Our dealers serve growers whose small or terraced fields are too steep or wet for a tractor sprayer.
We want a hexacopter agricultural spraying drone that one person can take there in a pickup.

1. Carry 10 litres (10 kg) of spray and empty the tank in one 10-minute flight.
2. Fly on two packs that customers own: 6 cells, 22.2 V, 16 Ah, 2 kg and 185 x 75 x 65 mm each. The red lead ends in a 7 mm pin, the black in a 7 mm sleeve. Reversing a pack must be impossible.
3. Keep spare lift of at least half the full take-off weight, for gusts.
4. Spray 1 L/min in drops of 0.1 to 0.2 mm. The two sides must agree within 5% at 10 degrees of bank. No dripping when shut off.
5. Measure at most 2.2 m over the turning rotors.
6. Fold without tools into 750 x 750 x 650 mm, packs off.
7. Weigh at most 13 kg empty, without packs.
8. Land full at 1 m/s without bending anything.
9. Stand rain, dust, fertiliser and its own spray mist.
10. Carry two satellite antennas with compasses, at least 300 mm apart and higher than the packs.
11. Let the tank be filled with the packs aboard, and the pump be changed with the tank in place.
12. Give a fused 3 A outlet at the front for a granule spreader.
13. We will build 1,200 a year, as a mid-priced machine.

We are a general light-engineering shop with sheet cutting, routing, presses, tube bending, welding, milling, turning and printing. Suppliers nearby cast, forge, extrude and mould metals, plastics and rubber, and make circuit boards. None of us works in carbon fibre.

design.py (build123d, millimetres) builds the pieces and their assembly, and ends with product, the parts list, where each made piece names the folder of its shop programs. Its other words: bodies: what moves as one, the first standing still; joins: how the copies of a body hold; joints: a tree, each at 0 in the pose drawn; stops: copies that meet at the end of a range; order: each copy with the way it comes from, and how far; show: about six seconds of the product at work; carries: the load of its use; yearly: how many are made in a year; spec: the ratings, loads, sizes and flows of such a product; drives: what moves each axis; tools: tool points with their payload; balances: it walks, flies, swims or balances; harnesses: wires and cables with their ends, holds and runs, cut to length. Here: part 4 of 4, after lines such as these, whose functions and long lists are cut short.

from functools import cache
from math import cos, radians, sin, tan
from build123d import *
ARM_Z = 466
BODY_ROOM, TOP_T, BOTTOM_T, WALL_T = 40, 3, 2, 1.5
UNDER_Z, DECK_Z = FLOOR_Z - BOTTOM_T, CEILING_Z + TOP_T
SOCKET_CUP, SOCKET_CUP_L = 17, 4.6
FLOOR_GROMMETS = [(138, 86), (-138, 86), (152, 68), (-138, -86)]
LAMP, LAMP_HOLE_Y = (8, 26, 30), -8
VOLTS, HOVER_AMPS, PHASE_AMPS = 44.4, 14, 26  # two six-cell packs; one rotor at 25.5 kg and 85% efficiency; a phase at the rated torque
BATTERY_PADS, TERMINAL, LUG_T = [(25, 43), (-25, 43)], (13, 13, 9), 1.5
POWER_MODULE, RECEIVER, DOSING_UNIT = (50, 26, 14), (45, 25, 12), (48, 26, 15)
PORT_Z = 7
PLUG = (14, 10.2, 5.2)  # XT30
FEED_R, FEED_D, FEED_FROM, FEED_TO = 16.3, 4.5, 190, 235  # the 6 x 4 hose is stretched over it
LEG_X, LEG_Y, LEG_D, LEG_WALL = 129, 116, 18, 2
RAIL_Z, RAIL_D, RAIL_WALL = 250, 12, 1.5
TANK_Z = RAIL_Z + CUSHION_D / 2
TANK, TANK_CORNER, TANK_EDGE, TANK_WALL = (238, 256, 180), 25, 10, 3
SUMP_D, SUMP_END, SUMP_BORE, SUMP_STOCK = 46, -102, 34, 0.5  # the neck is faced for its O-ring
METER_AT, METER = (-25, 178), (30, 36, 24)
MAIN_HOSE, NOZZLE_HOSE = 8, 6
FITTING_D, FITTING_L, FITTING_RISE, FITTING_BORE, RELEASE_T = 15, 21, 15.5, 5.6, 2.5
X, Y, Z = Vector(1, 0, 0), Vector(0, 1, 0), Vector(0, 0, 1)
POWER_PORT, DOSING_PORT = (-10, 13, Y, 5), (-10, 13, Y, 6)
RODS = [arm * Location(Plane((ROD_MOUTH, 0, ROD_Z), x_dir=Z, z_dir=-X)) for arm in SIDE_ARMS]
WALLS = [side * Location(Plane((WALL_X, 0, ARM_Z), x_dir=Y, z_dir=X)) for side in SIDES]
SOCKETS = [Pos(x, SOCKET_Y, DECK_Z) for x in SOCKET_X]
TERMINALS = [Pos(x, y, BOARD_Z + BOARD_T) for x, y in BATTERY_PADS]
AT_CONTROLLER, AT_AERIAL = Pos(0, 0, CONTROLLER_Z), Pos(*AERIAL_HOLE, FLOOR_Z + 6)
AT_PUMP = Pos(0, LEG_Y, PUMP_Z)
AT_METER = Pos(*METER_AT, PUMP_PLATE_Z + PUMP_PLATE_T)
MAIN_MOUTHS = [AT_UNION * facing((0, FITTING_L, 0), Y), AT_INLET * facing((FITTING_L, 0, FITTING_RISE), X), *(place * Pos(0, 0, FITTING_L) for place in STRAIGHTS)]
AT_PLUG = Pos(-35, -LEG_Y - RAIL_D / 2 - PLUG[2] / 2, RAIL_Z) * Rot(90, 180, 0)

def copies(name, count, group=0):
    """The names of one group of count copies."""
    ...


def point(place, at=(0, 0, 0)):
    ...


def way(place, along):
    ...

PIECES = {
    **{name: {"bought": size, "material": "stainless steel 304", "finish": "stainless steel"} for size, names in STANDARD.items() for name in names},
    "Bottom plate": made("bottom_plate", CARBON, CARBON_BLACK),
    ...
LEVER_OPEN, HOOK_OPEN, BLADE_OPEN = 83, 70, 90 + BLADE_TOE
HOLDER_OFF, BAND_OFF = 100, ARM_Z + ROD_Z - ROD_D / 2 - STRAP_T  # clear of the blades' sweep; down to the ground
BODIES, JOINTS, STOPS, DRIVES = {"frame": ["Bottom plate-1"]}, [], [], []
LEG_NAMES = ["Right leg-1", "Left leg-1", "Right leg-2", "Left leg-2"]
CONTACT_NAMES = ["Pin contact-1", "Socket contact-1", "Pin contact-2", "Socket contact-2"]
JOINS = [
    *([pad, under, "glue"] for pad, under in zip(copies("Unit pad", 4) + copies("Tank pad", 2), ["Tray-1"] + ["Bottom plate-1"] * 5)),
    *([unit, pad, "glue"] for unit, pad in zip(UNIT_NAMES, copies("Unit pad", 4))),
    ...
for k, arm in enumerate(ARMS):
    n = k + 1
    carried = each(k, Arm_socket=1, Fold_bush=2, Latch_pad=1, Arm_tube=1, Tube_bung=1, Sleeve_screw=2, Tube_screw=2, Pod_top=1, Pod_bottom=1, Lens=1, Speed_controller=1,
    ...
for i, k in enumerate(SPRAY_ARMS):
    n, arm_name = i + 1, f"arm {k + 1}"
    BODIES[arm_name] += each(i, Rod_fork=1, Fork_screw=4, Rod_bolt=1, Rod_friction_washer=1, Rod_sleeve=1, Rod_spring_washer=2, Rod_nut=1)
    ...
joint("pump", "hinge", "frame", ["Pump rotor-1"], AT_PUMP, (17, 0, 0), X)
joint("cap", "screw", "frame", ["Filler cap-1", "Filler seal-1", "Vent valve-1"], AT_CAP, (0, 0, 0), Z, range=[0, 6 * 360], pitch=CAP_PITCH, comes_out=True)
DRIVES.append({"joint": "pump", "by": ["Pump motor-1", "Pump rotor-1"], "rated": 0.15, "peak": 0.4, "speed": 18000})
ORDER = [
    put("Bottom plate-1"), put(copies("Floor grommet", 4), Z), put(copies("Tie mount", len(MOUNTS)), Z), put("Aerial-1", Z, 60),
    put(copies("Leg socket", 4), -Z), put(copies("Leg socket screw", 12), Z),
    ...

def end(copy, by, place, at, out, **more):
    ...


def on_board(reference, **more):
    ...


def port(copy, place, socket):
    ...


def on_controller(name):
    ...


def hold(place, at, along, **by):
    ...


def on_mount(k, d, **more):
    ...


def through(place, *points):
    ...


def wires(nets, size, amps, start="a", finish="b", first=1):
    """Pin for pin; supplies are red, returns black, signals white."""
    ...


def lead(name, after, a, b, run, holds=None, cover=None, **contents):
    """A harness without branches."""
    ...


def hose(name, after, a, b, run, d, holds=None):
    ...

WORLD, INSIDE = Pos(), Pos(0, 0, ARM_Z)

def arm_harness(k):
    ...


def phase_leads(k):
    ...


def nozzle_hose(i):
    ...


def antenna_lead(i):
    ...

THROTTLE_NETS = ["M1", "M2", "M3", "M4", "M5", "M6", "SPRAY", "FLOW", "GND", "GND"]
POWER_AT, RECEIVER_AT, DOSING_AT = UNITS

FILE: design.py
MAIN_ENDS = [end(copy, "fitting", mouth, (0, 0, RELEASE_T), Z) for copy, mouth in zip(["Union collar-2", "Inlet collar-1", *copies("Straight collar", 2)], MAIN_MOUTHS)]
SOLDER_CUPS = [end(name, "solder", at, (0, -SOCKET_CUP_L, -SOCKET_CUP), -Y) for name, at in zip(CONTACT_NAMES, SOCKETS)]  # soldered while the deck lies on the bench
LUGS = [end(f"Power terminal-{k + 1}", "ring M5", at, (0, 0, TERMINAL[2]), Y, after=f"Terminal screw-{k + 1}") for k, at in enumerate(TERMINALS)]
MAIN_AMPS = 6 * HOVER_AMPS + 3
AT_COUPLING = Pos(LEG_X, LEG_Y + 16, 338)  # a sealed plug pair beside the leg lets the pump set come off
PUMP_WIRES = [("GND", "power.1", "pump.1", "AWG20 silicone black", 1.4), ("VPUMP", "power.2", "pump.2", "AWG20 silicone red", 1.4),
              ("PUMP", "signal.1", "pump.3", "AWG26 silicone white", 0.01), ("GND", "signal.2", "pump.4", "AWG26 silicone black", 0.01),
              *wires(["+5V", "FLOW", "GND"], "AWG26 silicone", 0.02, "signal", "meter", 3)]
HARNESSES = [
    *map(arm_harness, range(6)), *map(phase_leads, range(6)), *map(nozzle_hose, range(2)), *map(antenna_lead, range(2)),
    hose("Suction hose", "Union elbow-1", *MAIN_ENDS[:2], [110], MAIN_HOSE),
    hose("Pressure hose", "Union elbow-1", *MAIN_ENDS[2:], [195, [-25, 235, 183], [-35, 272, 218]], MAIN_HOSE),
    lead("Battery plus", "Socket nut-1", SOLDER_CUPS[3], LUGS[0], [100], wires=wires(["VBAT"], "AWG6 silicone", MAIN_AMPS)),
    lead("Battery minus", "Socket nut-1", SOLDER_CUPS[0], LUGS[1], [100], wires=wires(["GND"], "AWG6 silicone", MAIN_AMPS)),
    lead("Series link", "Socket nut-1", *SOLDER_CUPS[1:3], [72], wires=wires(["VMID"], "AWG6 silicone", MAIN_AMPS)),
    lead("Throttles", "Flight controller-1", on_board("J18"), on_controller("board"), [70],
         wires=wires(THROTTLE_NETS, "AWG28 silicone", 0.01)),
    lead("Module supply", "Power module-1", on_board("J9"), end("Power module-1", "lead", POWER_AT, (12, POWER_MODULE[1] / 2, PORT_Z), Y), [88], wires=wires(["GND", "VCTRL"], "AWG20 silicone", 0.2)),
    lead("Controller supply", "Power module-1", port("Power module-1", POWER_AT, POWER_PORT), on_controller("power"), [132], wires=wires(["+5VC", "+5VC", "SENSE", "GND", "GND"], "AWG26 silicone", 0.6)),
    lead("Receiver", "Receiver-1", end("Receiver-1", "lead", RECEIVER_AT, (8, 4, RECEIVER[2]), Z), on_controller("receiver"), [146, [-20, -130, 474]],  # over the arm's slack
         wires=wires(["+5VC", "UPLINK", "DOWNLINK", "GND"], "AWG26 silicone", 0.1)),
    lead("Aerial", "Receiver-1", end("Receiver-1", "lead", RECEIVER_AT, (18, 4, RECEIVER[2]), Z), end("Aerial-1", "lead", AT_AERIAL, (0, 0, 0), Z), [50],
         cables=[{"kind": "coax", "d": 1.13, "from": "a", "to": "b"}]),
    lead("Dosing", "Dosing unit-1", on_board("J19"), port("Dosing unit-1", DOSING_AT, DOSING_PORT), [104], wires=wires(["+5V", "SPRAY", "PUMP", "FLOW", "SPIN", "GND"], "AWG28 silicone", 0.1)),

    lead("Lamp", "Status lamp-1", on_controller("lamp"), end("Status lamp-1", "lead", WALLS[1], (LAMP_HOLE_Y, 0, WALL_T / 2), -Z), [138, "floor", 42],
         {"floor": on_mount(2, 2.2)}, wires=wires(["+5VC", "SCL", "SDA", "GND"], "AWG28 silicone", 0.1)),
    lead("Spreader", "@board", on_board("J8"), end("Spreader plug-1", "solder", AT_PLUG, (PLUG[0] / 2, 0, 0), X, row=way(AT_PLUG, Y), pitch=5),
         [58, "floor", 150, [-120, -90, ARM_Z], [*FLOOR_GROMMETS[3], UNDER_Z], "high", 92, "low", 130, [-138, -131, 256], [-112, -130, 238], "rail", 24],
         {**{name: hold(WORLD, (-LEG_X - 11.5, -LEG_Y, z), -Z, tie=LEG_NAMES[2]) for name, z in (("high", 385), ("low", 295))},
          "floor": on_mount(3, 4.5), "rail": hold(WORLD, (-66, -LEG_Y - 8.5, RAIL_Z), X, tie="Front rail-1")},
         "sleeve", wires=wires(["GND", "VSPREAD"], "AWG20 silicone", 1)),
    {"name": "Pump", "after": "@board",
     "ends": {"power": on_board("J7", fitted_in_place=True), "signal": on_board("J17", fitted_in_place=True),
              "plug": end(LEG_NAMES[0], "push-pull 7", AT_COUPLING, (0, 0, 0), Z, mates="Pump tail.plug")},
     "holds": {"fork": on_mount(4, 5), "high": hold(WORLD, (LEG_X, LEG_Y + 12, 390), -Z, tie=LEG_NAMES[0])},
     "runs": [["power", 27, "fork"], ["signal", 46, "fork"],
              {"via": ["fork", 216, *through(INSIDE, (122, 32, 8), (146, 55, 8)), [*FLOOR_GROMMETS[2], UNDER_Z], [154, 95, 417], [140, 130, 409], "high", 19, "plug"], "cover": "sleeve"}],
     "wires": [[net, start, f"plug.{pin}", *rest] for pin, (net, start, _, *rest) in enumerate(PUMP_WIRES, 1)]},
    {"name": "Pump tail", "after": "@board",
     "ends": {"plug": end(LEG_NAMES[0], "push-pull 7", AT_COUPLING, (0, 0, 0), -Z, mates="Pump.plug"), "pump": end("Pump motor-1", "lead", AT_PUMP, (92, 25, 0), Y),
              "meter": end("Flow meter-1", "lead", AT_METER, (METER[0] / 2, 0, 18), X)},
     "holds": {"low": hold(WORLD, (LEG_X, LEG_Y + 12, 286), -Z, tie=LEG_NAMES[0])},
     "runs": [{"via": ["plug", 19, "low", 135, [116, 152, 245], [96, 163, 205], "pump"], "cover": "sleeve"}, {"via": ["low", 165, [105, 155, 266], [30, 178, 260], "meter"], "cover": "sleeve"}],
     "wires": [[net, f"plug.{pin}", finish, *rest] for pin, (net, _, finish, *rest) in enumerate(PUMP_WIRES, 1)]},
]

FLOWS = [{"of": "water", "in": [0, 0, TANK_Z + SUMP_END], "out": point(rod, (FEED_R, 0, FEED_TO - 1)), "bore": 2} for rod in RODS]  # up to the valves' metering orifices
OPEN_BLADES = {f"blade {k + 1}{letter}": BLADE_OPEN for k in range(6) for letter in "ab"}
UNPACKED = {**{f"holder {k + 1}": HOLDER_OFF for k in range(6)}, "band 1": BAND_OFF, "band 2": BAND_OFF}
SHOW = [
    {"move": UNPACKED, "seconds": 0.5},
    {"move": {**OPEN_BLADES, "rod 1": 90, "rod 2": 90}, "seconds": 1},
    {"move": {**{f"rotor {k + 1}": 1440 for k in range(6)}, "atomiser 1": 2880, "atomiser 2": 2880, "pump": 1440}, "seconds": 2.5, "steady": True},
    {"move": {**dict.fromkeys(OPEN_BLADES, 0), "rod 1": 0, "rod 2": 0}, "seconds": 0.8},
    {"move": dict.fromkeys(UNPACKED, 0), "seconds": 0.4},
    {"move": {f"lever {k + 1}": LEVER_OPEN for k in range(6)}, "seconds": 0.3},
    {"move": {f"hook {k + 1}": 60 for k in range(6)}, "seconds": 0.3},
    {"move": {f"arm {k + 1}": 60 for k in range(6)}, "seconds": 1.2},
]

product = {
    "name": "Six-rotor crop spraying drone, 10 litres",
    "yearly": 1200,
    "pieces": PIECES,
    "bodies": BODIES,
    "joins": JOINS,
    "joints": JOINTS,
    "stops": STOPS,
    "drives": DRIVES,
    "balances": True,
    "tools": [{"on": "Tank-1", "at": [0, 0, TANK_Z + TANK[2] / 3], "payload_kg": 10}],
    "carries": [{"on": ["Tank-1"], "newtons": 100}, {"on": ["Hatch-1"], "newtons": 30}],
    "harnesses": HARNESSES,
    "order": ORDER,
    "show": SHOW,
    "spec": {"grams": 11500, "volts": VOLTS, "watts": 3900, "flows": FLOWS, "loads": [{"on": "Hub-2", "newtons": 77, "way": [0, 0, 1]}]},  # empty, without its two 6-cell packs
}
